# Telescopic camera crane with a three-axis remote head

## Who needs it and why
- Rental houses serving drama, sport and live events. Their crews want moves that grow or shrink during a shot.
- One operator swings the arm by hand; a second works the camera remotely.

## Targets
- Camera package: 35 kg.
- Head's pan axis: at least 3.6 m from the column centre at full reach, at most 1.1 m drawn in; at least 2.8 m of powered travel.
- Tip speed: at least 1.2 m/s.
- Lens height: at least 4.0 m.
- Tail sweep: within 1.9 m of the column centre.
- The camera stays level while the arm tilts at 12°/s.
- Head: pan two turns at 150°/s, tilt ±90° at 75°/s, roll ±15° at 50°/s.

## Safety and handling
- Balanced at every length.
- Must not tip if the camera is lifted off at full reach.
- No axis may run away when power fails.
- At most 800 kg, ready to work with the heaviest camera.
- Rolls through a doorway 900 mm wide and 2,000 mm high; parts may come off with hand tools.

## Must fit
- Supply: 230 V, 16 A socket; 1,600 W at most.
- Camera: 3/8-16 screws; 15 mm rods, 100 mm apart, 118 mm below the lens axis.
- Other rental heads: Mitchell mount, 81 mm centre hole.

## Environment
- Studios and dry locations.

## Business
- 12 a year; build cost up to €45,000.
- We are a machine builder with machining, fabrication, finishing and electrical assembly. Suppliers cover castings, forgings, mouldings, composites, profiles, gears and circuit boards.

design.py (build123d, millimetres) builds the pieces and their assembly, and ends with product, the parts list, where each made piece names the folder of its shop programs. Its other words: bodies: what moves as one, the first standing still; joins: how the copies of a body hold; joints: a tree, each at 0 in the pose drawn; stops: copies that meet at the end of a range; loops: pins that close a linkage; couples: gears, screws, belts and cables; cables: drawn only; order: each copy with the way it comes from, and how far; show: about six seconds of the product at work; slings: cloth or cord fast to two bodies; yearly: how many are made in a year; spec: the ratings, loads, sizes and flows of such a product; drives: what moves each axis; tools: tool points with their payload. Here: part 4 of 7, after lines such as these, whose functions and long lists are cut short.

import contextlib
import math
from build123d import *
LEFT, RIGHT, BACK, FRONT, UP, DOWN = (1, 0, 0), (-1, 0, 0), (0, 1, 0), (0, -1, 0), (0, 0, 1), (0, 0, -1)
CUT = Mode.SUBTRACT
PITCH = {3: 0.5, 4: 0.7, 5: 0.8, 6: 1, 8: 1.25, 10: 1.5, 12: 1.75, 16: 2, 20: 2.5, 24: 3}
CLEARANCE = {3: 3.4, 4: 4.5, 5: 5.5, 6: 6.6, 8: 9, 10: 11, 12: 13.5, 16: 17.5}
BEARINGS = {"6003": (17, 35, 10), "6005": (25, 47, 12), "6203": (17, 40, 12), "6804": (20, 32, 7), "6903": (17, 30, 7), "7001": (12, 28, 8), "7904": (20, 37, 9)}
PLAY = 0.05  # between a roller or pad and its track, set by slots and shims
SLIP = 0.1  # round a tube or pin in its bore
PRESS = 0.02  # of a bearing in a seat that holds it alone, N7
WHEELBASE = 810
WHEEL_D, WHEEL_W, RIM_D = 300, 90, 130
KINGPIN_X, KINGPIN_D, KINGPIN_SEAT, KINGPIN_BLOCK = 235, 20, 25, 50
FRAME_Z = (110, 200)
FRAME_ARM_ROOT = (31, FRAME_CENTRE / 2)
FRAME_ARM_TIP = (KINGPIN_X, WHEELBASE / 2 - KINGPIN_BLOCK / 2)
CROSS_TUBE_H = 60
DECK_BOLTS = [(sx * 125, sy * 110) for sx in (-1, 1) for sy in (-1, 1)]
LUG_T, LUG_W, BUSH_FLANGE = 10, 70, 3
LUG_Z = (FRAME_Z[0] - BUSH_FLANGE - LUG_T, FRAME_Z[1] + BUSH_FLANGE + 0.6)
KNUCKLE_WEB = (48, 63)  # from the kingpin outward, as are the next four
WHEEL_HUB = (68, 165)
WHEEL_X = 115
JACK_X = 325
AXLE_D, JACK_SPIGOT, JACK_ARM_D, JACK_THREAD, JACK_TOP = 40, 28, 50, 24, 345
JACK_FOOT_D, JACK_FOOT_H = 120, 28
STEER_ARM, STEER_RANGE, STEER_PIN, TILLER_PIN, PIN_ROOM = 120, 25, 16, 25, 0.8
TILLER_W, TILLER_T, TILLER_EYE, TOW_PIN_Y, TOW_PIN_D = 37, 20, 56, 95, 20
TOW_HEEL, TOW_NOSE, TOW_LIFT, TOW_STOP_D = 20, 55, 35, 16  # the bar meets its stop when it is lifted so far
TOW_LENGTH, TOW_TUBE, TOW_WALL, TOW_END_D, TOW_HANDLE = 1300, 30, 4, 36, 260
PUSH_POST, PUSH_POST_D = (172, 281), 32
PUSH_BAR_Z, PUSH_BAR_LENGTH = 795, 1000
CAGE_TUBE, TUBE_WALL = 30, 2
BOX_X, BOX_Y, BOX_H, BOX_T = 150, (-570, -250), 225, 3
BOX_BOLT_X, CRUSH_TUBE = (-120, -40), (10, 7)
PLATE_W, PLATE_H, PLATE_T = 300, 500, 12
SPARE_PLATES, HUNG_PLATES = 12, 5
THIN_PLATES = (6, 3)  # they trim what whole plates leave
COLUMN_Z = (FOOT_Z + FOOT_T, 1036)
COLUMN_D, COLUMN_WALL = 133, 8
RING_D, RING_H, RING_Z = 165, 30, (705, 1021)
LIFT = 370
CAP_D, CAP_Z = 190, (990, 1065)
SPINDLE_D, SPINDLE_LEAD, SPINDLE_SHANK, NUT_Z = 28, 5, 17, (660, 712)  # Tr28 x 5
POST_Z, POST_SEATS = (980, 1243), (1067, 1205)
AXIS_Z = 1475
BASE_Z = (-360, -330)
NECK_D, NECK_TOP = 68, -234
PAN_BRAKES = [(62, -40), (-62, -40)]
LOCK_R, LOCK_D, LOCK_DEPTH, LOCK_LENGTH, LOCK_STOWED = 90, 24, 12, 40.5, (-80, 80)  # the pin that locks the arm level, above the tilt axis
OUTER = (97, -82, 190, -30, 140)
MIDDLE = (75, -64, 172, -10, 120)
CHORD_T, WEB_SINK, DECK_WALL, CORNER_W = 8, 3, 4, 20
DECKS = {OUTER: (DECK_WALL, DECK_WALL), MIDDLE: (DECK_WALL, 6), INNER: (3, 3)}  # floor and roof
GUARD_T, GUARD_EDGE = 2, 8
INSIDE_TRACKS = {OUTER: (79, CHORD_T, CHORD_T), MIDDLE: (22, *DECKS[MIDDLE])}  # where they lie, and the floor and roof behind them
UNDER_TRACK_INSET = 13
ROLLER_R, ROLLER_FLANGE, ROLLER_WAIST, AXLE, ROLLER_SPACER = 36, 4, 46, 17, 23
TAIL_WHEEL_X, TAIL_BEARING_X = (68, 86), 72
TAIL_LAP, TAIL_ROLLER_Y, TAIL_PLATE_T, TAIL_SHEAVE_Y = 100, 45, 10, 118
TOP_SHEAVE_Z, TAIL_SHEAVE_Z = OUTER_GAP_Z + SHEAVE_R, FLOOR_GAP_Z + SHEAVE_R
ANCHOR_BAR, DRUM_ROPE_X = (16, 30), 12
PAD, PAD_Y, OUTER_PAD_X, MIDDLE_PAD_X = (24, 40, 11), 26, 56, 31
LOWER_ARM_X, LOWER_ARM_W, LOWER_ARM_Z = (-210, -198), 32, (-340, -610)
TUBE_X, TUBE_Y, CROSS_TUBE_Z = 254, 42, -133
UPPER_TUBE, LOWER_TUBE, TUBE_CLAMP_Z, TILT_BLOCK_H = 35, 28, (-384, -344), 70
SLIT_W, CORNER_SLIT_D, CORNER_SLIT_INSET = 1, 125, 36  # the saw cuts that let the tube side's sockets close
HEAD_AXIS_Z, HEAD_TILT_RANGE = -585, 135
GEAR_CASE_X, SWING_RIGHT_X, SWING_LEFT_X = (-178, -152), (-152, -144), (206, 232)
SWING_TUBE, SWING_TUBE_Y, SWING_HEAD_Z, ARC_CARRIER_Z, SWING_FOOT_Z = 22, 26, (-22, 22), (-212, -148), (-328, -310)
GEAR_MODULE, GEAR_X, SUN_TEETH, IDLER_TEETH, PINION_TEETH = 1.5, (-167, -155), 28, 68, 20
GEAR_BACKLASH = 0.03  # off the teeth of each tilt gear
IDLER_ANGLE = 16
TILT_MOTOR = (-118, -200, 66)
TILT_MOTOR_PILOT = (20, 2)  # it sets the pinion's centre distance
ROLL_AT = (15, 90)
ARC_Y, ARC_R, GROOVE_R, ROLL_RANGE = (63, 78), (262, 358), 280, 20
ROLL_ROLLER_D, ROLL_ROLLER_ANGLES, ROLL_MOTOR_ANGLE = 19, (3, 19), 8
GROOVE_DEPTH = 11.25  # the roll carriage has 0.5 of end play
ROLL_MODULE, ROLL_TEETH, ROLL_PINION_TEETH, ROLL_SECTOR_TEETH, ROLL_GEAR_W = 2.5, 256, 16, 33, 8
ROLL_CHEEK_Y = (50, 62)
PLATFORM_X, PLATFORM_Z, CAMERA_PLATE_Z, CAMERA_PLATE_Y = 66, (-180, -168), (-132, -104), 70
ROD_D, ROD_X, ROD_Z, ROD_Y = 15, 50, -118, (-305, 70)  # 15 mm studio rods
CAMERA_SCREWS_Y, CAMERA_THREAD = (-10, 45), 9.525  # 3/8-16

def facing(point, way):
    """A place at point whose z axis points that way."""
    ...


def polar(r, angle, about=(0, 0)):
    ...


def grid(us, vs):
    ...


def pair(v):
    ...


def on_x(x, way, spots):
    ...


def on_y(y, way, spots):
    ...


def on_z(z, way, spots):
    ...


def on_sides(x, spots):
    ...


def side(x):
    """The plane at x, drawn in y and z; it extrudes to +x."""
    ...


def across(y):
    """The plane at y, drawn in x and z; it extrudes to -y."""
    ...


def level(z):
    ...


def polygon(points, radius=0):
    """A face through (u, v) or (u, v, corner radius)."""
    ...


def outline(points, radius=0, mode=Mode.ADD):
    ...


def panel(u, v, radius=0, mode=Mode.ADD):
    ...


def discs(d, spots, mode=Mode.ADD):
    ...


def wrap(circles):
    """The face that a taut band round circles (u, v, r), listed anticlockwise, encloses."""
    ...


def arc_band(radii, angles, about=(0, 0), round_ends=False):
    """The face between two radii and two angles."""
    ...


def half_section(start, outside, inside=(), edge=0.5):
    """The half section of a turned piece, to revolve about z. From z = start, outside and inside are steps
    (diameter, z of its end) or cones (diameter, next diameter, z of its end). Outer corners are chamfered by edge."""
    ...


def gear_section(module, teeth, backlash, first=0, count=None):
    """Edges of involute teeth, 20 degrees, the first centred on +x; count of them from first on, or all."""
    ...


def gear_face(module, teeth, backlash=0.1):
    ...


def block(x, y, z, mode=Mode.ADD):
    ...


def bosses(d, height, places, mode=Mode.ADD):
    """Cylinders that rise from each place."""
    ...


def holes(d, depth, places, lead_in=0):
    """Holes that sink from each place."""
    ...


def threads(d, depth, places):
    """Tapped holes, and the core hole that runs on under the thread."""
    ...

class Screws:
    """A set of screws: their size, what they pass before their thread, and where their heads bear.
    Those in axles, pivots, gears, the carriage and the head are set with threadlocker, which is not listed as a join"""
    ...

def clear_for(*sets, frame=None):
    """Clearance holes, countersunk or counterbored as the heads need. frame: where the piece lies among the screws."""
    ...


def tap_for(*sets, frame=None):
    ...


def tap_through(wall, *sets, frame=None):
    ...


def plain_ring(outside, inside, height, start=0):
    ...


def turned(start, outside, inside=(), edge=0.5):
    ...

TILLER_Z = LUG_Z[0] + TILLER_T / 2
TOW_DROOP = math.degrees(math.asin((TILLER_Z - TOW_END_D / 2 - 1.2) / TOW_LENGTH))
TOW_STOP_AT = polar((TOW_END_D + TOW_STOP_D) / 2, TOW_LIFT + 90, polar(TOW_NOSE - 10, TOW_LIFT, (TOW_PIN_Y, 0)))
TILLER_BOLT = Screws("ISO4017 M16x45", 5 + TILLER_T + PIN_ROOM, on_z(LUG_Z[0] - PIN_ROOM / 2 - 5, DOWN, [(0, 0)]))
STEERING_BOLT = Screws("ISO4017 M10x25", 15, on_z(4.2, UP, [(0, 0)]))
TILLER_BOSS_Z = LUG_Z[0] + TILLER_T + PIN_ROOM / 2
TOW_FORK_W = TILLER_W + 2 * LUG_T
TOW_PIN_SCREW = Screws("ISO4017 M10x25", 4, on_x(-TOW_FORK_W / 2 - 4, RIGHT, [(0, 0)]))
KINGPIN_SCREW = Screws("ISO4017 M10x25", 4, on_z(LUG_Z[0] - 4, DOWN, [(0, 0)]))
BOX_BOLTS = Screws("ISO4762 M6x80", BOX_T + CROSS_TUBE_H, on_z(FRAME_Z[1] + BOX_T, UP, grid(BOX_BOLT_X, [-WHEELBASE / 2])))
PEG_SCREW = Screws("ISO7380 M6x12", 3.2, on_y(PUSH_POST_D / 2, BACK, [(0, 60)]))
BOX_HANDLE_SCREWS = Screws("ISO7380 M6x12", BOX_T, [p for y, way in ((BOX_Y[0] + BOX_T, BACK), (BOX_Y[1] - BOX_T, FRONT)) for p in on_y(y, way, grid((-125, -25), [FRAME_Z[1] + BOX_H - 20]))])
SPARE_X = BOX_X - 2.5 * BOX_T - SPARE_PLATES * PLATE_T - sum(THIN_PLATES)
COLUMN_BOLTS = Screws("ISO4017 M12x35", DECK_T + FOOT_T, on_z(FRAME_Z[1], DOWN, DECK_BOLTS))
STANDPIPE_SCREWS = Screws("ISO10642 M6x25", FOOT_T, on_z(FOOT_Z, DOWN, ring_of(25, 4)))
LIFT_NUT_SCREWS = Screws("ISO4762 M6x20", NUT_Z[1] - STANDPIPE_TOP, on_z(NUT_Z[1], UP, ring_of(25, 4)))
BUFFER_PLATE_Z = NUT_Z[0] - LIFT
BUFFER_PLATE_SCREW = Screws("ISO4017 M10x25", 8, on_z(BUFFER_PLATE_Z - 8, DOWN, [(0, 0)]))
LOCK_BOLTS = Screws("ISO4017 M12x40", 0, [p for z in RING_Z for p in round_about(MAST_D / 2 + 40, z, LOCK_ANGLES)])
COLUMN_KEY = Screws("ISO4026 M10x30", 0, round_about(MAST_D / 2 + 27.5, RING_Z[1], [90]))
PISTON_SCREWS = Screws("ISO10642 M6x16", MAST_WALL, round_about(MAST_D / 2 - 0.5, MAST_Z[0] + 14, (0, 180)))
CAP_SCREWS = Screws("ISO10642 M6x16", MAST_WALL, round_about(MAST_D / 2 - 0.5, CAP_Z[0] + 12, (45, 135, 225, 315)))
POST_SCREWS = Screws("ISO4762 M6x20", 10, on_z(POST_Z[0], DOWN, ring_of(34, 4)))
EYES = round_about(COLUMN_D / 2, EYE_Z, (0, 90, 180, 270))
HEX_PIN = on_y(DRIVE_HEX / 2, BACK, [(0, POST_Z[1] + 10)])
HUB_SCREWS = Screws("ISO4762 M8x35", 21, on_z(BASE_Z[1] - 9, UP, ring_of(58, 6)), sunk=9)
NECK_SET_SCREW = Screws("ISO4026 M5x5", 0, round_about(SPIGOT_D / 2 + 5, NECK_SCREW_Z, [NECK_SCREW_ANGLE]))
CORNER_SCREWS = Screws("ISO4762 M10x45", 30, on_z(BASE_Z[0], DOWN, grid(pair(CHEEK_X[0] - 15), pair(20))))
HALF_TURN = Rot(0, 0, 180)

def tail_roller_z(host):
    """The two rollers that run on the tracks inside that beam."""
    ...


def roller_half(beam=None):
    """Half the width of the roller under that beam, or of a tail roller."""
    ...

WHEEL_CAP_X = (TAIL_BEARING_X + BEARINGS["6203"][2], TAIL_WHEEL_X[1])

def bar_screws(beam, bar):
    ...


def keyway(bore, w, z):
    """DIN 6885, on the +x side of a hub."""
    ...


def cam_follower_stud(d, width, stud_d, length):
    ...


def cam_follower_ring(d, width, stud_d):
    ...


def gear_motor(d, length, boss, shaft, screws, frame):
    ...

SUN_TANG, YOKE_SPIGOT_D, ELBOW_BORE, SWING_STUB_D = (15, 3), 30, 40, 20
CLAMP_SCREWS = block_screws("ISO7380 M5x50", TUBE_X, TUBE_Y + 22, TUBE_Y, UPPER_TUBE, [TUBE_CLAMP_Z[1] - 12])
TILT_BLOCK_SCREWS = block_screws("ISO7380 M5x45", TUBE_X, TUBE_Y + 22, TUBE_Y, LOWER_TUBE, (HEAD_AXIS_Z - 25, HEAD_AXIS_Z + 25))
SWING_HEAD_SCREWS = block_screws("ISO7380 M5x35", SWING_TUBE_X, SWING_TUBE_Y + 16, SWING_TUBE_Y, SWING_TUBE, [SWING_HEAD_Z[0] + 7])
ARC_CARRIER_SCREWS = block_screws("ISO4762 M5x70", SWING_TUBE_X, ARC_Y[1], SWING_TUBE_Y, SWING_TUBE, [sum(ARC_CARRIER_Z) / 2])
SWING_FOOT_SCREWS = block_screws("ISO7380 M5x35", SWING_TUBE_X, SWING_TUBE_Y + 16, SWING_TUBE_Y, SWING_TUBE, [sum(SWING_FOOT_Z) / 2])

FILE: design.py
def tube_block(width, z, tube_y, d, screws, radius):
    """The block that those screws pin to two tubes."""
    x, end = screws.places[-1].position.X, screws.places[-1].position.Y
    plan = polygon([(x - width / 2, -end), (x + width / 2, -end), (x + width / 2, end), (x - width / 2, end)], radius)
    extrude(level(z[0]) * plan, z[1] - z[0], dir=UP)
    holes(d + SLIP, z[1] - z[0], on_z(z[1], UP, grid([x], pair(tube_y))))
    clear_for(screws)
    tap_for(screws)


def socket_slits(z):
    """The outer wall of each socket is slit, so that the screw through it draws it shut on the tube."""
    for y in pair(TUBE_Y):
        block((TUBE_X, TUBE_X + UPPER_TUBE), (y - SLIT_W / 2, y + SLIT_W / 2), z, CUT)


def make_tube_clamp(slit=True):
    with BuildPart() as clamp:
        tube_block(40, TUBE_CLAMP_Z, TUBE_Y, LOWER_TUBE, CLAMP_SCREWS, 12)
        holes(UPPER_TUBE + SLIP, 25, on_z(TUBE_CLAMP_Z[1], UP, grid([TUBE_X], pair(TUBE_Y))))
        if slit:
            socket_slits(TUBE_CLAMP_Z)
    return clamp.part


def make_tilt_block(slit=True):
    seat = on_x(TUBE_X - 20, RIGHT, [(0, HEAD_AXIS_Z)])
    z = (HEAD_AXIS_Z - TILT_BLOCK_H / 2, HEAD_AXIS_Z + TILT_BLOCK_H / 2)
    with BuildPart() as piece:
        tube_block(40, z, TUBE_Y, LOWER_TUBE, TILT_BLOCK_SCREWS, 12)
        if slit:
            socket_slits(z)
        holes(30, 14, seat)
        holes(*BEARINGS["6003"][1:], seat, lead_in=0.5)
    return piece.part


def make_swing_head():
    with BuildPart() as piece:
        tube_block(26, SWING_HEAD_Z, SWING_TUBE_Y, SWING_TUBE, SWING_HEAD_SCREWS, 6)
        holes(SWING_STUB_D, 26, on_x(SWING_LEFT_X[1], LEFT, [(0, 0)]))
    return piece.part


def make_arc_carrier():
    with BuildPart() as carrier:
        tube_block(26, ARC_CARRIER_Z, SWING_TUBE_Y, SWING_TUBE, ARC_CARRIER_SCREWS, 1)
        clear_for(ARC_LEFT_SCREWS)
    return carrier.part


def make_swing_foot():
    with BuildPart() as foot:
        tube_block(26, SWING_FOOT_Z, SWING_TUBE_Y, SWING_TUBE, SWING_FOOT_SCREWS, 6)
    return foot.part


# ======================================================================== Head: swing

IDLER_CENTRE = polar(GEAR_MODULE * (SUN_TEETH + IDLER_TEETH) / 2, IDLER_ANGLE - 90)
PINION_CENTRE = polar(GEAR_MODULE * (IDLER_TEETH + PINION_TEETH) / 2, -90, IDLER_CENTRE)
GEAR_W, GEAR_FLOOR = GEAR_X[1] - GEAR_X[0], GEAR_X[0] - 1
CASE_CIRCLES = [(0, 0, 30), (-16, -165, 30), (46, -165, 30), (*IDLER_CENTRE, 59)]
GEAR_CASE_SCREWS = Screws("ISO4762 M4x25", 18, on_x(GEAR_CASE_X[1] - 18, RIGHT, [(-26, -20), (-28, -120), (-28, -162), (62, -122), (58, -162)]), sunk=8)
TILT_MOTOR_SCREWS = Screws("ISO10642 M4x16", 8, on_x(SWING_RIGHT_X[0], RIGHT, [(PINION_CENTRE[0] + y, PINION_CENTRE[1] + z) for y, z in grid(pair(22), pair(22))]))
ARC_MIDDLE = sum(ARC_Y) / 2
ARC_RIGHT_SCREWS = Screws("ISO10642 M6x20", 8, on_x(SWING_RIGHT_X[0], RIGHT, grid(pair(ARC_MIDDLE), (-135, -160))))
ARC_LEFT_SCREWS = Screws("ISO10642 M6x40", 26, on_x(SWING_LEFT_X[1], LEFT, grid(pair(ARC_MIDDLE), (-162, -198))))
ROLL_PINION_R = ROLL_MODULE * (ROLL_TEETH + ROLL_PINION_TEETH) / 2
ROLL_MOTOR_CENTRE = polar(ROLL_PINION_R, ROLL_MOTOR_ANGLE - 90)
ROLL_ROLLERS = [polar(GROOVE_R, a - 90) for a in ROLL_ROLLER_ANGLES]
ROLL_SECTOR_PLACE = Pos(ROLL_AT[0], ARC_Y[0], ROLL_AT[1]) * Rot(90, 0, ROLL_MOTOR_ANGLE - 90)
ROLL_SECTOR_SCREWS = Screws("ISO10642 M4x16", ROLL_GEAR_W, [ROLL_SECTOR_PLACE * p for p in on_z(ROLL_GEAR_W, UP, [polar(306, a) for a in (-20, -7, 7, 20)])])
BRACKET_Y = ROLL_CHEEK_Y[0] - 6
BRACKET_SCREWS = Screws("ISO7380 M5x16", 6, on_y(BRACKET_Y, FRONT, [(34, -255), (58, -250)]))

ROLL_MOTOR_SCREWS = Screws("ISO10642 M3x10", 6, on_y(ROLL_CHEEK_Y[0], BACK, [polar(14, 45 + 90 * k, ROLL_MOTOR_CENTRE) for k in range(4)]))
AT_ROLL_MOTOR = facing((ROLL_MOTOR_CENTRE[0], BRACKET_Y, ROLL_MOTOR_CENTRE[1]), BACK)
TILT_SHAFT, ROLL_SHAFT = (14, 5), (8, 2)  # diameter, and width of the key
ROLL_PINION_Z = (ARC_Y[0] - ROLL_GEAR_W - 0.5 - BRACKET_Y, ARC_Y[0] - 0.5 - BRACKET_Y)
AT_TILT_PINION = facing((0, *PINION_CENTRE), LEFT)
PLATFORM_SCREWS = Screws("ISO10642 M6x25", 12, on_z(PLATFORM_Z[1], UP, grid(pair(42), pair(sum(ROLL_CHEEK_Y) / 2))))
RISER_FOOT_SCREWS = Screws("ISO7380 M5x16", 8, on_sides(PLATFORM_X + 8, grid(pair(28), [sum(PLATFORM_Z) / 2])))
RISER_TOP_SCREWS = Screws("ISO7380 M5x16", 8, on_sides(PLATFORM_X + 8, grid(pair(28), [ROD_Z])))
ROD_SET_SCREWS = Screws("ISO4026 M5x8", 0, on_sides(ROD_X + ROD_D / 2 + 8, grid(pair(56), [ROD_Z])))


def make_sun_gear():
    """It stands still on the lower arm, and the swing walks round it."""
    with BuildPart() as sun:
        revolve(half_section(LOWER_ARM_X[1], [(20, GEAR_CASE_X[0] + 7), (23, SWING_RIGHT_X[0]), (20, SWING_RIGHT_X[0] + 7)], edge=0), Axis.Z)
        extrude(level(GEAR_X[0]) * gear_face(GEAR_MODULE, SUN_TEETH, GEAR_BACKLASH), GEAR_W, dir=UP)
        with BuildSketch(level(LOWER_ARM_X[1])):
            RectangleRounded(SUN_TANG[0], SUN_TANG[0], SUN_TANG[1])
        extrude(amount=LOWER_ARM_X[0] + 0.5 - LOWER_ARM_X[1])
        threads(8, 18, on_z(LOWER_ARM_X[0] + 0.5, DOWN, [(0, 0)]))
    return sun.part


def make_idler_gear():
    with BuildPart() as gear:
        extrude(level(GEAR_X[0]) * gear_face(GEAR_MODULE, IDLER_TEETH, GEAR_BACKLASH), GEAR_W, dir=UP)
        bosses(52, 2, on_z(GEAR_X[1], UP, [(0, 0)]))
        holes(34, 2, on_z(GEAR_X[1] + 2, UP, [(0, 0)]))
        holes(BEARINGS["6203"][1] - PRESS, GEAR_W, on_z(GEAR_X[0], DOWN, [(0, 0)]), lead_in=0.5)
    return gear.part


def make_idler_pin():
    return turned(GEAR_X[0] - 7, [(11.99, GEAR_X[0]), (AXLE - 0.01, GEAR_X[1]), (22, SWING_RIGHT_X[0]), (12.03, SWING_RIGHT_X[1] - 1)], edge=0.3)


def pinion(module, teeth, z, bore, key_w, backlash=0.1):
    with BuildPart() as gear:
        extrude(level(z[0]) * gear_face(module, teeth, backlash), z[1] - z[0], dir=UP)
        holes(bore, z[1] - z[0], on_z(z[1], UP, [(0, 0)]))
        keyway(bore, key_w, z)
    return gear.part


def make_tilt_pinion():
    return pinion(GEAR_MODULE, PINION_TEETH, GEAR_X, *TILT_SHAFT, GEAR_BACKLASH)


def make_roll_pinion():
    return pinion(ROLL_MODULE, ROLL_PINION_TEETH, ROLL_PINION_Z, *ROLL_SHAFT)


def make_gear_case():
    with BuildPart() as case:
        extrude(side(GEAR_CASE_X[0]) * wrap(CASE_CIRCLES), GEAR_CASE_X[1] - GEAR_CASE_X[0], dir=LEFT)
        with BuildSketch(side(GEAR_FLOOR)):
            for centre, teeth in (((0, 0), SUN_TEETH), (IDLER_CENTRE, IDLER_TEETH), (PINION_CENTRE, PINION_TEETH)):
                discs(GEAR_MODULE * (teeth + 2) + 3, [centre])
        extrude(amount=GEAR_CASE_X[1] - GEAR_FLOOR, mode=CUT)
        bosses(22, 1, on_x(GEAR_FLOOR, LEFT, [IDLER_CENTRE]))
        holes(12, 8, on_x(GEAR_X[0], LEFT, [IDLER_CENTRE]))
        holes(28, 10, on_x(GEAR_FLOOR, LEFT, [(0, 0)]))
        holes(BEARINGS["6804"][1] - PRESS, BEARINGS["6804"][2], on_x(GEAR_CASE_X[0], RIGHT, [(0, 0)]), lead_in=0.5)
        clear_for(GEAR_CASE_SCREWS)
    return case.part


def make_swing_plate():
    with BuildPart() as plate:
        with BuildSketch(side(SWING_RIGHT_X[0])):
            outline([(-28, 28, 24), (22, 28, 24), (78, -50, 40), (78, -172, 4), (-78, -172, 4), (-78, -122, 8), (-40, -100, 20)])
            discs(28, [(0, 0)], CUT)
            discs(12, [IDLER_CENTRE], CUT)
            discs(TILT_MOTOR_PILOT[0], [PINION_CENTRE], CUT)
        extrude(amount=SWING_RIGHT_X[1] - SWING_RIGHT_X[0])
        holes(*BEARINGS["6804"][1:], on_x(SWING_RIGHT_X[0], RIGHT, [(0, 0)]), lead_in=0.5)
        clear_for(TILT_MOTOR_SCREWS, ARC_RIGHT_SCREWS)
        tap_through(8, GEAR_CASE_SCREWS)
    return plate.part


def make_swing_stub():
    return turned(SWING_LEFT_X[0], [(SWING_STUB_D + 0.04, SWING_LEFT_X[1]), (22.5, TUBE_X - 20), (17, TUBE_X - 10)], edge=0.3)


def make_tilt_motor():
    x, z, d = TILT_MOTOR
    with BuildPart() as motor:
        with BuildSketch(side(SWING_RIGHT_X[1])):
            panel((PINION_CENTRE[0] - 29, PINION_CENTRE[0] + 29), (z, PINION_CENTRE[1] + 30), 8)
        extrude(amount=32)
        add(facing((x, 0, z), BACK) * turned(-95, [(d - 8, -88), (d, 92), (d - 10, 100)], edge=1.5))
        bosses(*TILT_MOTOR_PILOT, on_x(SWING_RIGHT_X[1], RIGHT, [PINION_CENTRE]))
        holes(TILT_SHAFT[0] + 0.2, 24 + TILT_MOTOR_PILOT[1], on_x(SWING_RIGHT_X[1] - TILT_MOTOR_PILOT[1], RIGHT, [PINION_CENTRE]))
        tap_for(TILT_MOTOR_SCREWS)
    return motor.part


def keyed_shaft(d, key_w, z, key_z, side_play=0.02):
    with BuildPart() as shaft:
        revolve(half_section(z[0], [(d - 0.03, z[1])], edge=0.3), Axis.Z)
        block((0, d / 2 + 0.38 * key_w), pair(key_w / 2 - side_play), key_z)
    return shaft.part


def make_tilt_motor_shaft():
    """Its DIN 6885 key is a close fit in the pinion, h9 in JS9, as the torque reverses."""
    return keyed_shaft(*TILT_SHAFT, (GEAR_X[0], SWING_RIGHT_X[1] + 23.9), (GEAR_X[0] + 1, GEAR_X[1] - 1), side_play=0)


def arc_plate(sign):
    x, z, d = TILT_MOTOR
    ends = (ROLL_ROLLER_ANGLES[0] - ROLL_RANGE - 90.5, ROLL_ROLLER_ANGLES[1] + ROLL_RANGE - 89.5)
    with BuildPart() as plate:
        with BuildSketch(across(ARC_Y[1] if sign > 0 else -ARC_Y[0])):
            add(arc_band(ARC_R, (-140, -35), ROLL_AT))
            panel((SWING_RIGHT_X[1], SWING_LEFT_X[0]), (-300, 0), mode=Mode.INTERSECT)
            discs(d + 1, [(x, z)], CUT)
            panel((SWING_RIGHT_X[1], x + 12), (-300, z), mode=CUT)
        extrude(amount=ARC_Y[1] - ARC_Y[0])
        groove = arc_band((GROOVE_R - ROLL_ROLLER_D / 2 - PLAY, GROOVE_R + ROLL_ROLLER_D / 2), ends, ROLL_AT, round_ends=True)
        extrude(across(sign * ARC_Y[0]) * groove, GROOVE_DEPTH, dir=(0, sign, 0), mode=CUT)
        tap_for(ARC_RIGHT_SCREWS, ARC_LEFT_SCREWS, ROLL_SECTOR_SCREWS)
    return plate.part


def make_front_arc():
    return arc_plate(-1)


def make_rear_arc():
    return arc_plate(1)


def make_roll_sector():
    half = 180 * ROLL_SECTOR_TEETH / ROLL_TEETH
    teeth = gear_section(ROLL_MODULE, ROLL_TEETH, 0.1, -(ROLL_SECTOR_TEETH // 2) - 1, ROLL_SECTOR_TEETH + 2)
    with BuildPart() as sector:
        with BuildSketch():
            add(Face(Wire(teeth + [Edge.make_line(teeth[-1] @ 1, (0, 0)), Edge.make_line((0, 0), teeth[0] @ 0)])))
            add(arc_band((297, 330), pair(half)), mode=Mode.INTERSECT)
        extrude(amount=ROLL_GEAR_W)
        clear_for(ROLL_SECTOR_SCREWS, frame=ROLL_SECTOR_PLACE)
    return sector.part


def make_roll_cheek():
    (x0, z0), (x1, z1) = ROLL_ROLLERS
    with BuildPart() as cheek:
        with BuildSketch(across(ROLL_CHEEK_Y[1])):
            outline([(-PLATFORM_X, PLATFORM_Z[0]), (-PLATFORM_X, PLATFORM_Z[0] - 14, 6), (x0 - 6, z0 - 14, 13), (x1 + 19, z1 - 9, 13), (PLATFORM_X, PLATFORM_Z[0] - 14, 6), (PLATFORM_X, PLATFORM_Z[0])])
            discs(8, ROLL_ROLLERS, CUT)
            discs(36, [(8, -218)], CUT)
        extrude(amount=ROLL_CHEEK_Y[1] - ROLL_CHEEK_Y[0])
        tap_for(PLATFORM_SCREWS)
        tap_through(12, BRACKET_SCREWS)
    return cheek.part


def make_roll_roller_stud():
    return cam_follower_stud(ROLL_ROLLER_D, 11, 8, 20)


def make_roll_roller():
    return cam_follower_ring(ROLL_ROLLER_D, 10.8, 8)


def make_motor_bracket():
    with BuildPart() as bracket:
        with BuildSketch(across(ROLL_CHEEK_Y[0])):
            add(wrap([(*ROLL_MOTOR_CENTRE, 20), (58, -250, 9), (34, -255, 9)]))
            discs(18, [ROLL_MOTOR_CENTRE], CUT)
        extrude(amount=6)
        clear_for(BRACKET_SCREWS, ROLL_MOTOR_SCREWS)
    return bracket.part


def make_roll_motor():
    return gear_motor(36, 95, 18, 8, ROLL_MOTOR_SCREWS, AT_ROLL_MOTOR)


def make_roll_motor_shaft():
    end = ROLL_PINION_Z[1]
    return keyed_shaft(*ROLL_SHAFT, (-11.9, end), (end - 7.5, end - 0.5))


def make_platform():
    with BuildPart() as platform:
        with BuildSketch(level(PLATFORM_Z[0])):
            panel(pair(PLATFORM_X), pair(ROLL_CHEEK_Y[1] + 3), 2)
            panel(pair(42), pair(38), 10, CUT)
        extrude(amount=PLATFORM_Z[1] - PLATFORM_Z[0])
        clear_for(PLATFORM_SCREWS)
        tap_for(RISER_FOOT_SCREWS)
    return platform.part


def make_riser():
    with BuildPart() as riser:
        with BuildSketch(side(PLATFORM_X)):
            panel(pair(40), (PLATFORM_Z[0] - 14, CAMERA_PLATE_Z[1]), 6)
            discs(CLEARANCE[5], grid(pair(28), [ROD_Z - 14 * k for k in range(5)]), CUT)  # they set the camera's height
            discs(30, [(0, -148)], CUT)
        extrude(amount=8)
    return riser.part


def make_camera_plate():
    with BuildPart() as plate:
        block(pair(PLATFORM_X), pair(CAMERA_PLATE_Y), CAMERA_PLATE_Z)
        with BuildSketch(level(CAMERA_PLATE_Z[0])):
            panel(pair(36), pair(CAMERA_PLATE_Y - 6), 8)
        extrude(amount=CAMERA_PLATE_Z[1] - CAMERA_PLATE_Z[0] - 10, mode=CUT)
        holes(10, 10, on_z(CAMERA_PLATE_Z[1], UP, grid([0], CAMERA_SCREWS_Y)))
        holes(ROD_D + SLIP, 2 * CAMERA_PLATE_Y, on_y(CAMERA_PLATE_Y, BACK, grid(pair(ROD_X), [ROD_Z])))
        holes(5, PLATFORM_X - ROD_X, on_sides(PLATFORM_X, grid((-56, -28, 28, 56), [ROD_Z])))
    return plate.part


def make_lens_rod():
    return plain_ring(ROD_D, ROD_D - 4, ROD_Y[1] - ROD_Y[0], ROD_Y[0])


def make_camera_screw():
    with BuildPart() as screw:
        revolve(half_section(-19, [(CAMERA_THREAD, 0), (22, 5)]), Axis.Z)
        block(pair(11), pair(1), (3, 5), CUT)
    return screw.part


# ======================================================================== The camera that the head carries, from its lens axis

def rounded_block(x, y, z, radius):
    with BuildPart() as piece:
        block(x, y, z)
        fillet(piece.edges(), radius)
    return piece.part


CAMERA_WEDGE = [(-18, -78), (-24, -86), (24, -86), (18, -78)]


def make_tripod_adapter():
    """The camcorder's V wedge slides in from behind, and latches."""
    with BuildPart() as adapter:
        block(pair(38), (-40, 165), (CAMERA_PLATE_Z[1], -78))
        extrude(across(165) * polygon(CAMERA_WEDGE), 195, dir=FRONT, mode=CUT)
        holes(CAMERA_THREAD, 12, on_z(CAMERA_PLATE_Z[1], DOWN, grid([0], CAMERA_SCREWS_Y)))
    return adapter.part


def make_camcorder():
    with BuildPart() as body:
        with BuildSketch(side(-62)):
            outline([(-35, -78, 8), (-35, 95, 16), (30, 100, 30), (85, 125, 30), (265, 125, 10), (265, -78, 10)])
        extrude(amount=124)
        fillet(body.faces().filter_by(Axis.X).edges(), 6)
        add(rounded_block((-66, 66), (170, 290), (-98, -45), 6))  # sockets
        add(rounded_block((-50, 50), (262, 300), (-35, 105), 8))  # battery
        add(rounded_block((-65, -55), (105, 215), (10, 112), 2.5))  # cassette door
        add(rounded_block((-66, -55), (-22, -6), (-70, 85), 3))
        extrude(across(20) * polygon(CAMERA_WEDGE), 50, dir=FRONT)
        for z in range(25, 115, 8):
            block((-62, -60), (226, 254), (z, z + 3), CUT)
        with BuildSketch(side(-14)):
            outline([(-40, 90), (-40, 192, 14), (175, 192, 24), (225, 120)])
            outline([(-12, 112), (-12, 168), (160, 168), (185, 130), (80, 130), (30, 112)], 8, CUT)
        extrude(amount=28)
    return body.part


def make_viewfinder():
    with BuildPart() as finder:
        add(rounded_block((-15, 140), (-125, -58), (95, 165), 22))
        block(pair(14), (-60, -40), (120, 150))
        add(facing((0, -75, 138), RIGHT) * turned(0, [(26, 52), (30, 78)], edge=2))
        add(facing((104, -70, 142), (0, 3, 1)) * turned(-20, [(56, 30), (62, 36), (54, 58), (54, 74, 92)], [(0, 70), (40, 62, 92)], edge=1))
    return finder.part


def make_zoom_lens():
    with BuildPart() as lens:
        add(facing((0, 0, 0), FRONT) * turned(35, [(78, 52), (66, 75), (82, 140), (78, 150), (88, 190), (88, 96, 205), (96, 240), (100, 262)], [(0, 250), (84, 262)], edge=1))
        for y, x, z, w, h in ((-62, -58, -4, 34, 62), (-90, -68, 0, 62, 104), (-150, -70, -6, 66, 92), (-215, -64, -12, 48, 58), (-236, -58, -14, 22, 28)):
            with BuildSketch(across(y)), Locations((x, z)):
                RectangleRounded(w, h, 0.4 * w)
        loft()
    return lens.part


def make_matte_box():
    with BuildPart() as box:
        for mode, sections in ((Mode.ADD, ((-282, 150, 140), (-334, 220, 172))), (CUT, ((-286, 130, 126), (-334, 212, 164)))):
            for y, w, h in sections:
                with BuildSketch(across(y)), Locations((0, 20)):
                    RectangleRounded(w, h, 6)
            loft(mode=mode)
        block(pair(68), (-282, -262), (-60, 80))
        holes(92, 26, on_y(-262, BACK, [(0, 0)]))
        with BuildSketch(across(-264)):
            outline([(-30, -58), (-30, ROD_Z + 14, 4), (-ROD_X - 14, ROD_Z + 14, 8), (-ROD_X - 14, ROD_Z - 13, 8), (ROD_X + 14, ROD_Z - 13, 8), (ROD_X + 14, ROD_Z + 14, 8), (30, ROD_Z + 14, 4), (30, -58)])
            discs(ROD_D + 0.2, grid(pair(ROD_X), [ROD_Z]), CUT)
        extrude(amount=16)
        add(facing((0, -330, 109), LEFT) * turned(-112, [(9, 118), (13, 132)]))
    return box.part


def make_lens_motor():
    with BuildPart() as motor:
        add(rounded_block((-112, -68), (-56, 40), (-92, -18), 4))
        block((-68, -62), (0, 30), (-70, -40))
    return motor.part

# ======================================================================== Assembly

PLACES, BODIES, JOINS, JOINTS, ORDER, SCREW_SIZES = {}, {"frame": []}, [], [], [], {}
LOOPS, COUPLES, STOPS = [], [], []
HERE = Location()


def numbers(vector):
    return [round(v, 5) + 0 for v in vector]


class Stage:
    """A body and a place on it. What is fitted here is noted with its place, its body, its joins and its step in the order."""

    def __init__(self, body, frame=HERE, steps=ORDER):
        self.body, self.frame, self.steps = body, frame, steps

    def at(self, place=HERE, body=None):
        return Stage(body or self.body, self.frame * place, self.steps)

    def point(self, p=(0, 0, 0)):
        return numbers((self.frame * Pos(*p)).position)

    def way(self, v):
        return numbers((self.frame * Pos(*v)).position - self.frame.position)

    def joint(self, name, axis=UP, at=(0, 0, 0), kind="hinge", **more):
        """A new body that moves on this one."""
        JOINTS.append({"name": name, "type": kind, "on": self.body, "moves": name, "at": self.point(at), "axis": self.way(axis), **more})
        return self.at(body=name)

    def copy(self, name, place=HERE):
        PLACES.setdefault(name, []).append(self.frame * place)
        BODIES.setdefault(self.body, []).append(f"{name}-{len(PLACES[name])}")
        return BODIES[self.body][-1]

    def put(self, copies, way=UP, travel=100):
        """way: where they come from, or the moves of their path."""
        coming = {"path": [self.way(move) for move in way]} if isinstance(way, list) else {"from": self.way(way), "travel": travel}
        before = self.steps[-1] if self.steps else {}
        if {k: v for k, v in before.items() if k != "put"} == coming and copies[0].startswith(tuple(SCREW_SIZES)) and before["put"][0].startswith(tuple(SCREW_SIZES)):
            before["put"] += copies
        else:
            self.steps.append({"put": list(copies), **(coming if self.steps else {})})

    def fit(self, name, *places, way=None, travel=100, **joins):
        """Each copy comes along its own z axis, if no way is given. joins: kind=the copies that each is joined to."""
        copies = []
        for place in places or [HERE]:
            copies.append(self.copy(name, place))
            (self if way else self.at(place)).put(copies[-1:], way or UP, travel)
            JOINS.extend([copies[-1], other, kind] for kind, others in joins.items() for other in others)
        return copies

    def screw(self, *sets, way=None):
        for screws in sets:
            SCREW_SIZES[screws.name] = screws.size
            self.fit(screws.name, *screws.places, way=way, travel=screws.length + screws.sunk + 10)

    def unit(self, *parts, way=UP, travel=100):
        """The parts (name, body) of one bought unit, which go in together."""
        copies = [self.at(body=body).copy(name) for name, body in parts]
        self.put(copies, way, travel)
        return copies

    def bearing(self, size, place, outer, inner, way=UP, travel=40, seat=None, shaft=None):
        """seat, shaft: the copies that its rings are pressed into and onto."""
        rings = self.at(place).unit((f"Bearing {size} outer ring", outer), (f"Bearing {size} inner ring", inner), way=way, travel=travel)
        JOINS.extend([ring, other, "press"] for ring, other in zip(rings, (seat, shaft)) if other)

    @contextlib.contextmanager
    def aside(self, name, way=UP, travel=200):
        """What is fitted in this block is built aside, and then brought in as one."""
        steps = []
        yield Stage(self.body, self.frame, steps)
        ORDER.append({"group": name, "steps": steps})
        self.put(["@" + name], way, travel)


def join(kind, first, second):
    JOINS.append([first, second, kind])


def last(name):
    return f"{name}-{len(PLACES[name])}"


def couple(follows, drive, between=None, **more):
    COUPLES.append({"follows": follows, "drive": drive, **({"between": between} if between else {}), **more})


FLIPPED = Rot(180, 0, 0)
ENDS = {"rear": Pos(0, WHEELBASE / 2, 0), "front": HALF_TURN * Pos(0, WHEELBASE / 2, 0)}
SIDES = {"left": HERE, "right": HALF_TURN}
SHEAVE_BEARINGS = {"Sheave": "6903", "Top sheave": "6005"}


def weld_frame(dolly):
    middle = sum(FRAME_Z) / 2
    centre = dolly.fit("Frame centre", Pos(0, 0, middle))
    arms = []
    for sx, sy in grid((1, -1), (1, -1)):
        root, tip = Vector(sx * FRAME_ARM_ROOT[0], sy * FRAME_ARM_ROOT[1], middle), Vector(sx * FRAME_ARM_TIP[0], sy * FRAME_ARM_TIP[1], middle)
        along = (tip - root).normalized()
        arm = dolly.fit("Frame arm", Location(Plane((root + tip) / 2, x_dir=Vector(0, 0, sx * sy).cross(along) * -1, z_dir=along)), way=UP, weld=centre)
        dolly.fit("Kingpin block", Pos(sx * KINGPIN_X, sy * WHEELBASE / 2, FRAME_Z[0]), weld=arm)
        dolly.fit("Push peg", Pos(sx * PUSH_POST[0], sy * PUSH_POST[1], FRAME_Z[1]), weld=arm)
        arms += arm
    for y, blocks in ((WHEELBASE / 2, (1, 3)), (-WHEELBASE / 2, (2, 4))):
        tube = dolly.fit("Cross tube", Location(Plane((0, y, FRAME_Z[1] - CROSS_TUBE_H / 2), x_dir=BACK, z_dir=LEFT)), way=UP, weld=[f"Kingpin block-{k}" for k in blocks])
        dolly.fit("Crush tube", *on_z(FRAME_Z[1], UP, grid(BOX_BOLT_X, [y])), weld=tube)
        dolly.fit("Tiller boss", Pos(0, y, TILLER_BOSS_Z), way=DOWN, weld=tube)
    dolly.fit("Deck plate", Pos(0, 0, FRAME_Z[1]), weld=centre + arms)
    dolly.fit("Belly plate", Pos(0, 0, FRAME_Z[0] - 6), way=DOWN, travel=50, weld=centre + arms)
    for k, (x, y) in enumerate(grid((KINGPIN_X, -KINGPIN_X), (WHEELBASE / 2, -WHEELBASE / 2)), 1):
        dolly.fit("Kingpin bush", Pos(x, y, FRAME_Z[1]), Pos(x, y, FRAME_Z[0]) * FLIPPED, travel=40, press=[f"Kingpin block-{k}"])


def fit_corner(corner, name, flipped):
    corner = corner.joint(name + " knuckle")
    with corner.aside(name + " knuckle", LEFT, 150) as knuckle:
        web = knuckle.fit("Knuckle web")
        knuckle.fit("Knuckle lug", Pos(0, 0, LUG_Z[1] + LUG_T / 2), weld=web)
        knuckle.fit("Steering lug", Pos(0, 0, LUG_Z[0] + LUG_T / 2) * (FLIPPED if flipped else HERE), way=DOWN, weld=web)
        hub = knuckle.at(facing((0, 0, WHEEL_D / 2), LEFT))
        hub.fit("Wheel axle", weld=web)
        wheel = hub.joint(name + " wheel").at(Pos(0, 0, WHEEL_X))
        wheel.unit(("Wheel rim", wheel.body), ("Tyre", wheel.body), ("Wheel bearing sleeve", knuckle.body), travel=200)
        hub.fit("Axle circlip", Pos(0, 0, WHEEL_HUB[1] + 0.05), travel=60, snap=[last("Wheel axle")])
        hub.fit("Jack arm", travel=220)
        hub.fit("Thin nut M20", Pos(0, 0, KNUCKLE_WEB[0] - 10), way=DOWN, travel=40)
    corner.fit("Kingpin", Pos(0, 0, LUG_Z[1] + LUG_T), travel=140)
    corner.fit("Large washer", Pos(0, 0, LUG_Z[0] - 4), way=DOWN, travel=20)
    corner.screw(KINGPIN_SCREW)
    corner.fit("Eye bolt", Pos(0, 0, LUG_Z[1] + LUG_T + 8), travel=30)
    raised = round(360 * (WHEEL_D / 2 - JACK_ARM_D / 2 - JACK_FOOT_H) / PITCH[JACK_THREAD])
    jack = corner.at(Pos(JACK_X, 0, 0)).joint(name + " jack", kind="screw", pitch=PITCH[JACK_THREAD], range=[0, raised])
    screw, foot = jack.unit(("Jack screw", jack.body), ("Jack foot", jack.body), way=DOWN, travel=240)
    JOINTS[-1]["holds_by"] = [screw, last("Jack arm")]
    STOPS.append({"joint": jack.body, "at": raised, "between": [foot, last("Jack arm")]})


def fit_end(end, name):
    for hand, turn in SIDES.items():
        fit_corner(end.at(turn * Pos(KINGPIN_X, 0, 0)), f"{name} {hand if name == 'rear' else {'left': 'right', 'right': 'left'}[hand]}", hand == "right")
    steering = end.joint(name + " steering", range=list(pair(STEER_RANGE)), holds_by="hand")
    with steering.aside(name + " tiller", DOWN, 100) as aside:
        tiller = aside.fit("Tiller", Pos(0, 0, TILLER_Z))
        lugs = [lug for x in pair(TILLER_W / 2 + LUG_T / 2) for lug in aside.fit("Tow lug", Location(side(x)) * Pos(0, TILLER_Z, 0), way=(x / abs(x), 0, 0), weld=tiller)]
        aside.fit("Tow stop", Pos(0, 0, TILLER_Z) * crosswise(*TOW_STOP_AT), weld=lugs)
    end.fit("Tiller sleeve", facing((0, 0, LUG_Z[0] - PIN_ROOM / 2), DOWN), travel=30)
    end.screw(TILLER_BOLT)
    rod = steering.joint(name + " track rod", at=(0, -STEER_ARM, LUG_Z[0]))
    rod.fit("Track rod", Pos(0, -STEER_ARM, LUG_Z[0] - LUG_T - PIN_ROOM / 2), way=DOWN, travel=40)
    knuckles = [joint["name"] for joint in JOINTS if joint["name"].endswith("knuckle")][-2:]
    for x, body in zip((KINGPIN_X, -KINGPIN_X, 0), [*knuckles, steering.body]):
        pivot = end.at(facing((x, -STEER_ARM, LUG_Z[0] - LUG_T - PIN_ROOM), DOWN), body)
        pivot.fit("Steering sleeve", travel=30)
        pivot.screw(STEERING_BOLT)
        if x:
            LOOPS.append({"between": [rod.body, body], "at": end.point((x, -STEER_ARM, LUG_Z[0])), "axis": [0, 0, 1]})
    pin = steering.at(Pos(0, TOW_PIN_Y, TILLER_Z))
    bar = pin.joint(name + " tow bar", LEFT, range=[0, round(TOW_DROOP + TOW_LIFT, 1)], after={"pan": 90}, holds_by="hand").at(Rot(-90 - TOW_DROOP, 0, 0))
    with bar.aside(name + " tow bar", UP, 100) as aside:
        tube = aside.fit("Tow tube")
        aside.fit("Tow end", way=DOWN, weld=tube)
        end_piece = aside.fit("Tow end", Pos(0, 0, TOW_LENGTH) * FLIPPED, way=UP, weld=tube)
        aside.fit("Tow handle", facing((0, 0, TOW_LENGTH), LEFT), travel=200, weld=end_piece)
    pin.fit("Tow pin", facing((TOW_FORK_W / 2, 0, 0), LEFT), travel=80)
    pin.fit("Large washer", facing((-TOW_FORK_W / 2, 0, 0), RIGHT), travel=20)
    pin.screw(TOW_PIN_SCREW)


def fit_push_bar(dolly):
    for x in pair(PUSH_POST[0]):
        post = dolly.at(Pos(x, PUSH_POST[1], FRAME_Z[1]))
        with post.aside(f"push post {'left' if x > 0 else 'right'}", travel=130) as aside:
            tube = aside.fit("Push post")
            aside.fit("Tube plug", Pos(0, 0, PUSH_BAR_Z - CAGE_TUBE / 2 - FRAME_Z[1]), weld=tube)
        post.screw(PEG_SCREW)
    bar = dolly.at(facing((0, PUSH_POST[1], PUSH_BAR_Z), LEFT))
    tube = bar.fit("Push bar", way=BACK)
    bar.fit("Tube cap", Pos(0, 0, PUSH_BAR_LENGTH / 2), Pos(0, 0, -PUSH_BAR_LENGTH / 2) * FLIPPED, travel=30, press=tube)
    dolly.fit("Star knob", *on_z(PUSH_BAR_Z + CAGE_TUBE / 2, UP, grid(pair(PUSH_POST[0]), [PUSH_POST[1]])), travel=60)


def fit_weight_box(dolly):
    with dolly.aside("weight box") as box:
        tray = box.fit("Box tray")
        for y, way in ((BOX_Y[0] + BOX_T, FRONT), (BOX_Y[1], BACK)):
            box.fit("Box end", Location(across(y)) * Pos(0, FRAME_Z[1], 0), way=way, weld=tray)
        box.fit("Box divider", Location(side(SPARE_X - BOX_T - 0.5)) * Pos(0, FRAME_Z[1] + BOX_T, 0), way=UP, travel=250, weld=tray)
        for y, way in zip(BOX_Y, (FRONT, BACK)):
            box.fit("Bow handle", facing((-75, y, FRAME_Z[1] + BOX_H - 20), way))
        box.screw(BOX_HANDLE_SCREWS)
    dolly.screw(BOX_BOLTS, way=[(0, 0, 320)])
    dolly.fit("Lock nut M6", *[p * Pos(0, 0, -BOX_BOLTS.grip) * FLIPPED for p in BOX_BOLTS.places], travel=15)
    for k in range(SPARE_PLATES):
        dolly.fit("Weight plate", Location(side(SPARE_X + k * PLATE_T)) * Pos(sum(BOX_Y) / 2, FRAME_Z[1] + BOX_T + PLATE_H, 0), way=UP, travel=520, rests=tray)
    for name, x in (("Half weight plate", 0), ("Quarter weight plate", THIN_PLATES[0])):
        dolly.fit(name, Location(side(SPARE_X + SPARE_PLATES * PLATE_T + x)) * Pos(sum(BOX_Y) / 2, FRAME_Z[1] + BOX_T + PLATE_H, 0), way=UP, travel=520, rests=tray)


def fit_column(dolly):
    with dolly.aside("column") as column:
        foot = column.fit("Column foot")
        tube = column.fit("Column tube", weld=foot)
        for a in (0, 90, 180, 270):
            column.fit("Gusset", Rot(0, 0, a) * Pos(COLUMN_D / 2, 0, COLUMN_Z[0]) * Rot(90, 0, 0), way=UP, weld=foot + tube)
        column.fit("Locking ring", *[Pos(0, 0, z) for z in RING_Z], travel=400, weld=tube)
        lift = column.joint("lift", kind="slide", range=[0, LIFT], holds_by=["Lift nut-1", "Lift spindle-1"])
        spindle = lift.joint("lift spindle")
        with column.aside("standpipe", travel=1100) as pipe:
            pipe.unit(("Lift nut", "frame"), ("Lift spindle", spindle.body))
            pipe.at(body=spindle.body).fit("Buffer plate", Pos(0, 0, BUFFER_PLATE_Z - 8), way=DOWN, travel=30)
            pipe.at(body=spindle.body).screw(BUFFER_PLATE_SCREW)
            pipe.fit("Standpipe", way=DOWN, travel=480)
            pipe.screw(LIFT_NUT_SCREWS)
        column.screw(STANDPIPE_SCREWS)
    dolly.screw(COLUMN_BOLTS)
    dolly.fit("Nut M12", *on_z(COLUMN_Z[0], UP, DECK_BOLTS), travel=30)
    dolly.at(Pos(0, 0, POST_Z[0] - 12)).unit(("Thrust bearing shaft washer", spindle.body), ("Thrust bearing housing washer", "lift"), travel=330)
    with dolly.at(body="lift").aside("inner column", travel=1050) as mast:
        mast.fit("Column cap")
        mast.fit("Centre post", way=DOWN, travel=300)
        mast.screw(POST_SCREWS)
        mast.fit("Inner column", way=DOWN)
        mast.screw(CAP_SCREWS)
        mast.at(body="frame").fit("Column bush", way=DOWN, travel=780)
        mast.fit("Column piston", way=DOWN)
        mast.screw(PISTON_SCREWS)
    dolly.screw(COLUMN_KEY, LOCK_BOLTS)
    dolly.fit("Strap ring", *EYES, travel=30)
    dolly.fit("Arm lock pin", Pos(*LOCK_STOWED, COLUMN_Z[0]))  # stowed
    dolly.fit("Star knob", Pos(*LOCK_STOWED, COLUMN_Z[0] + LOCK_LENGTH), travel=60)
    couple("lift spindle", "lift", ["Lift spindle-1", "Lift nut-1"], ratio=360 / SPINDLE_LEAD, unit=True)  # a ratchet turns the spindle, and the column follows it

    mast = dolly.at(body="lift")
    fork = mast.at(Pos(0, 0, AXIS_Z)).joint("pan", holds_by=["Pan brake pad-1", "Column cap-1"])
    mast.at(Pos(0, 0, POST_SEATS[0])).unit(("Lower pan cone", "lift"), ("Lower pan cup", "pan"), travel=220)
    fork.fit("Pan hub", travel=220)
    mast.at(Pos(0, 0, POST_SEATS[1])).unit(("Upper pan cone", "lift"), ("Upper pan cup", "pan"))
    mast.fit("Pan lock nut", Pos(0, 0, POST_SEATS[1] + 17))
    fork.fit("Pan brake pad", *on_z(CAP_Z[1] - AXIS_Z, UP, PAN_BRAKES))
    fork.fit("Neck cover", Pos(0, 0, NECK_TOP))
    fork.screw(NECK_SET_SCREW)
    fork.fit("Fork base", travel=200)
    fork.screw(HUB_SCREWS)
    fork.fit("Corner block", *SIDES.values())
    fork.screw(CORNER_SCREWS)
    for x, y in PAN_BRAKES:
        fork.fit("Pan brake lever", Pos(x, y, BASE_Z[1] + 8) * Rot(0, 0, -55 if x > 0 else 235), travel=60)
    dolly.at(body=spindle.body).fit("Drive hexagon", travel=40)
    dolly.at(body=spindle.body).fit("Spring pin", *HEX_PIN, travel=30, press=["Drive hexagon-1"])
    return fork


def fit_roller(stage, name, piece, half, axle_name, spacer_name, way, travel=200):
    """stage: the middle of the axle, which lies along z."""
    with stage.aside(name, way, travel) as aside:
        wheel = aside.joint(name)
        wheel.fit(piece)
        if piece in SHEAVE_BEARINGS:
            aside.bearing(SHEAVE_BEARINGS[piece], Pos(0, 0, -half), name, stage.body, seat=last(piece))
        else:
            for turn in (HERE, FLIPPED):
                aside.bearing("6203", turn * Pos(0, 0, half - BEARINGS["6203"][2]), name, stage.body, seat=last(piece))
        aside.fit(axle_name, travel=250)
        aside.fit(spacer_name, Pos(0, 0, half), FLIPPED * Pos(0, 0, half), travel=120)


def crosswise(y, z):
    return facing((0, y, z), LEFT)


def fit_washers_and_screws(stage, washer, places):
    stage.fit(washer, *places, travel=15)
    stage.screw(Screws("ISO7380 M10x20", 4, [p * Pos(0, 0, 4) for p in places]))


def fit_tail_wheels(stage, name):
    """stage: the middle of their shaft, which lies along z."""
    stage.fit("Tail tube", Pos(0, 0, CHORD_T + TAIL_PLATE_T - MIDDLE[0]), way=FRONT if name == "lower" else BACK, travel=50)
    stage.fit("Wheel shaft", travel=180)
    for hand, turn in (("left", HERE), ("right", FLIPPED)):
        end = stage.at(turn)
        end.fit("Wheel spacer", Pos(0, 0, MIDDLE[0] - CHORD_T), travel=30)
        with end.aside(f"{name} {hand} wheel", UP, 30) as aside:
            aside.joint(f"{name} {hand} wheel").fit("Tail wheel")
            aside.bearing("6203", Pos(0, 0, TAIL_BEARING_X), f"{name} {hand} wheel", stage.body, way=DOWN, seat=last("Tail wheel"))
        end.fit("Wheel cap", travel=15)
        end.screw(Screws("ISO10642 M6x16", WHEEL_CAP_X[1] - WHEEL_CAP_X[0], on_z(WHEEL_CAP_X[1], UP, [(0, 0)])))


def fit_anchor(stage, place, grip):
    """place: the middle of the hole, with z away from the rope. The nut draws the rope taut, and the locknut holds it."""
    with stage.at(place).aside(f"rope anchor {len(PLACES.get('Rope anchor', [])) + 1}", DOWN, 60) as anchor:
        anchor.fit("Rope anchor")
        anchor.fit("Nut M8", Pos(0, 0, -grip / 2 - 6.8), travel=50)
    stage.fit("Nut M8", place * Pos(0, 0, grip / 2), travel=20)

def fit_tail(beam, name, size, length, bar_at, screws):
    half, title = size[0] - CHORD_T, name.capitalize()
    with beam.aside(name + " tail", BACK, 150) as aside:
        tail = aside.at(Pos(0, length, 0))
        tail.fit("Middle tail plate" if size is MIDDLE else "Plain tail plate", Pos(TAIL_PLATE_T / 2 - half, 0, 0))
        with tail.aside(name + " anchor bar", LEFT) as bar:
            bar.fit(title + " anchor bar", Pos(0, *bar_at))
            fit_anchor(bar, facing((DRUM_ROPE_X if size is MIDDLE else 0, *bar_at), FRONT), ANCHOR_BAR[0])
        rollers = dict(zip(("lower", "upper"), grid([TAIL_ROLLER_Y], tail_roller_z(OUTER if size is MIDDLE else MIDDLE))))
        axles = [(TAIL_SHEAVE_Y, TAIL_SHEAVE_Z)] if size is MIDDLE else list(rollers.values())
        if size is MIDDLE:
            fit_roller(tail.at(crosswise(*axles[0])), "tail sheave", "Sheave", 3.5, "Middle tail axle", "Tail sheave spacer", UP)
        else:
            for where, spot in rollers.items():
                fit_roller(tail.at(crosswise(*spot)), f"inner {where} roller", "Tail roller", roller_half(), "Inner axle", "Shim ring", UP)
        tail.fit(title + " tail plate", Pos(half - TAIL_PLATE_T / 2, 0, 0), way=LEFT)
        tail.screw(bar_screws(size, bar_at))
        fit_washers_and_screws(tail, "Large washer", on_sides(half, axles))
        if size is MIDDLE:
            for where, spot in rollers.items():
                fit_tail_wheels(tail.at(crosswise(*spot)), where)
    beam.screw(screws)


def fit_under_tracks(beam, size, start, screws):
    beam.fit("Under track", *[Pos(x, start, size[1]) * Rot(0, 180, 0) for x in pair(size[0] - UNDER_TRACK_INSET)])
    beam.screw(screws)


def fit_linings(beam, size, front, start, pad_x, screws):
    x, floor, roof = INSIDE_TRACKS[size]
    for z, turn in ((size[1] + floor, HERE), (size[2] - roof, Rot(0, 180, 0))):
        beam.fit("Inside track", *[Pos(s * x, start, z) * turn for s in pair(1)], way=BACK, travel=2100)
    for shims in range(DECKS[size][1], screws[-1].grip):
        beam.fit("Pad shim", *on_z(size[2] - shims, UP, grid(pair(pad_x), [front + PAD_Y])), way=FRONT)
    beam.fit("Mouth pad", *on_z(size[2] - screws[-1].grip, UP, grid(pair(pad_x), [front + PAD_Y])), way=FRONT)
    beam.screw(*screws)


def fit_guards(beam, size, names, screws):
    web = size[0] - WEB_SINK
    for name in names:
        beam.fit(name, Location(side(web)))
        beam.fit(name, Location(side(-web - GUARD_T)), way=RIGHT)
    beam.screw(screws)
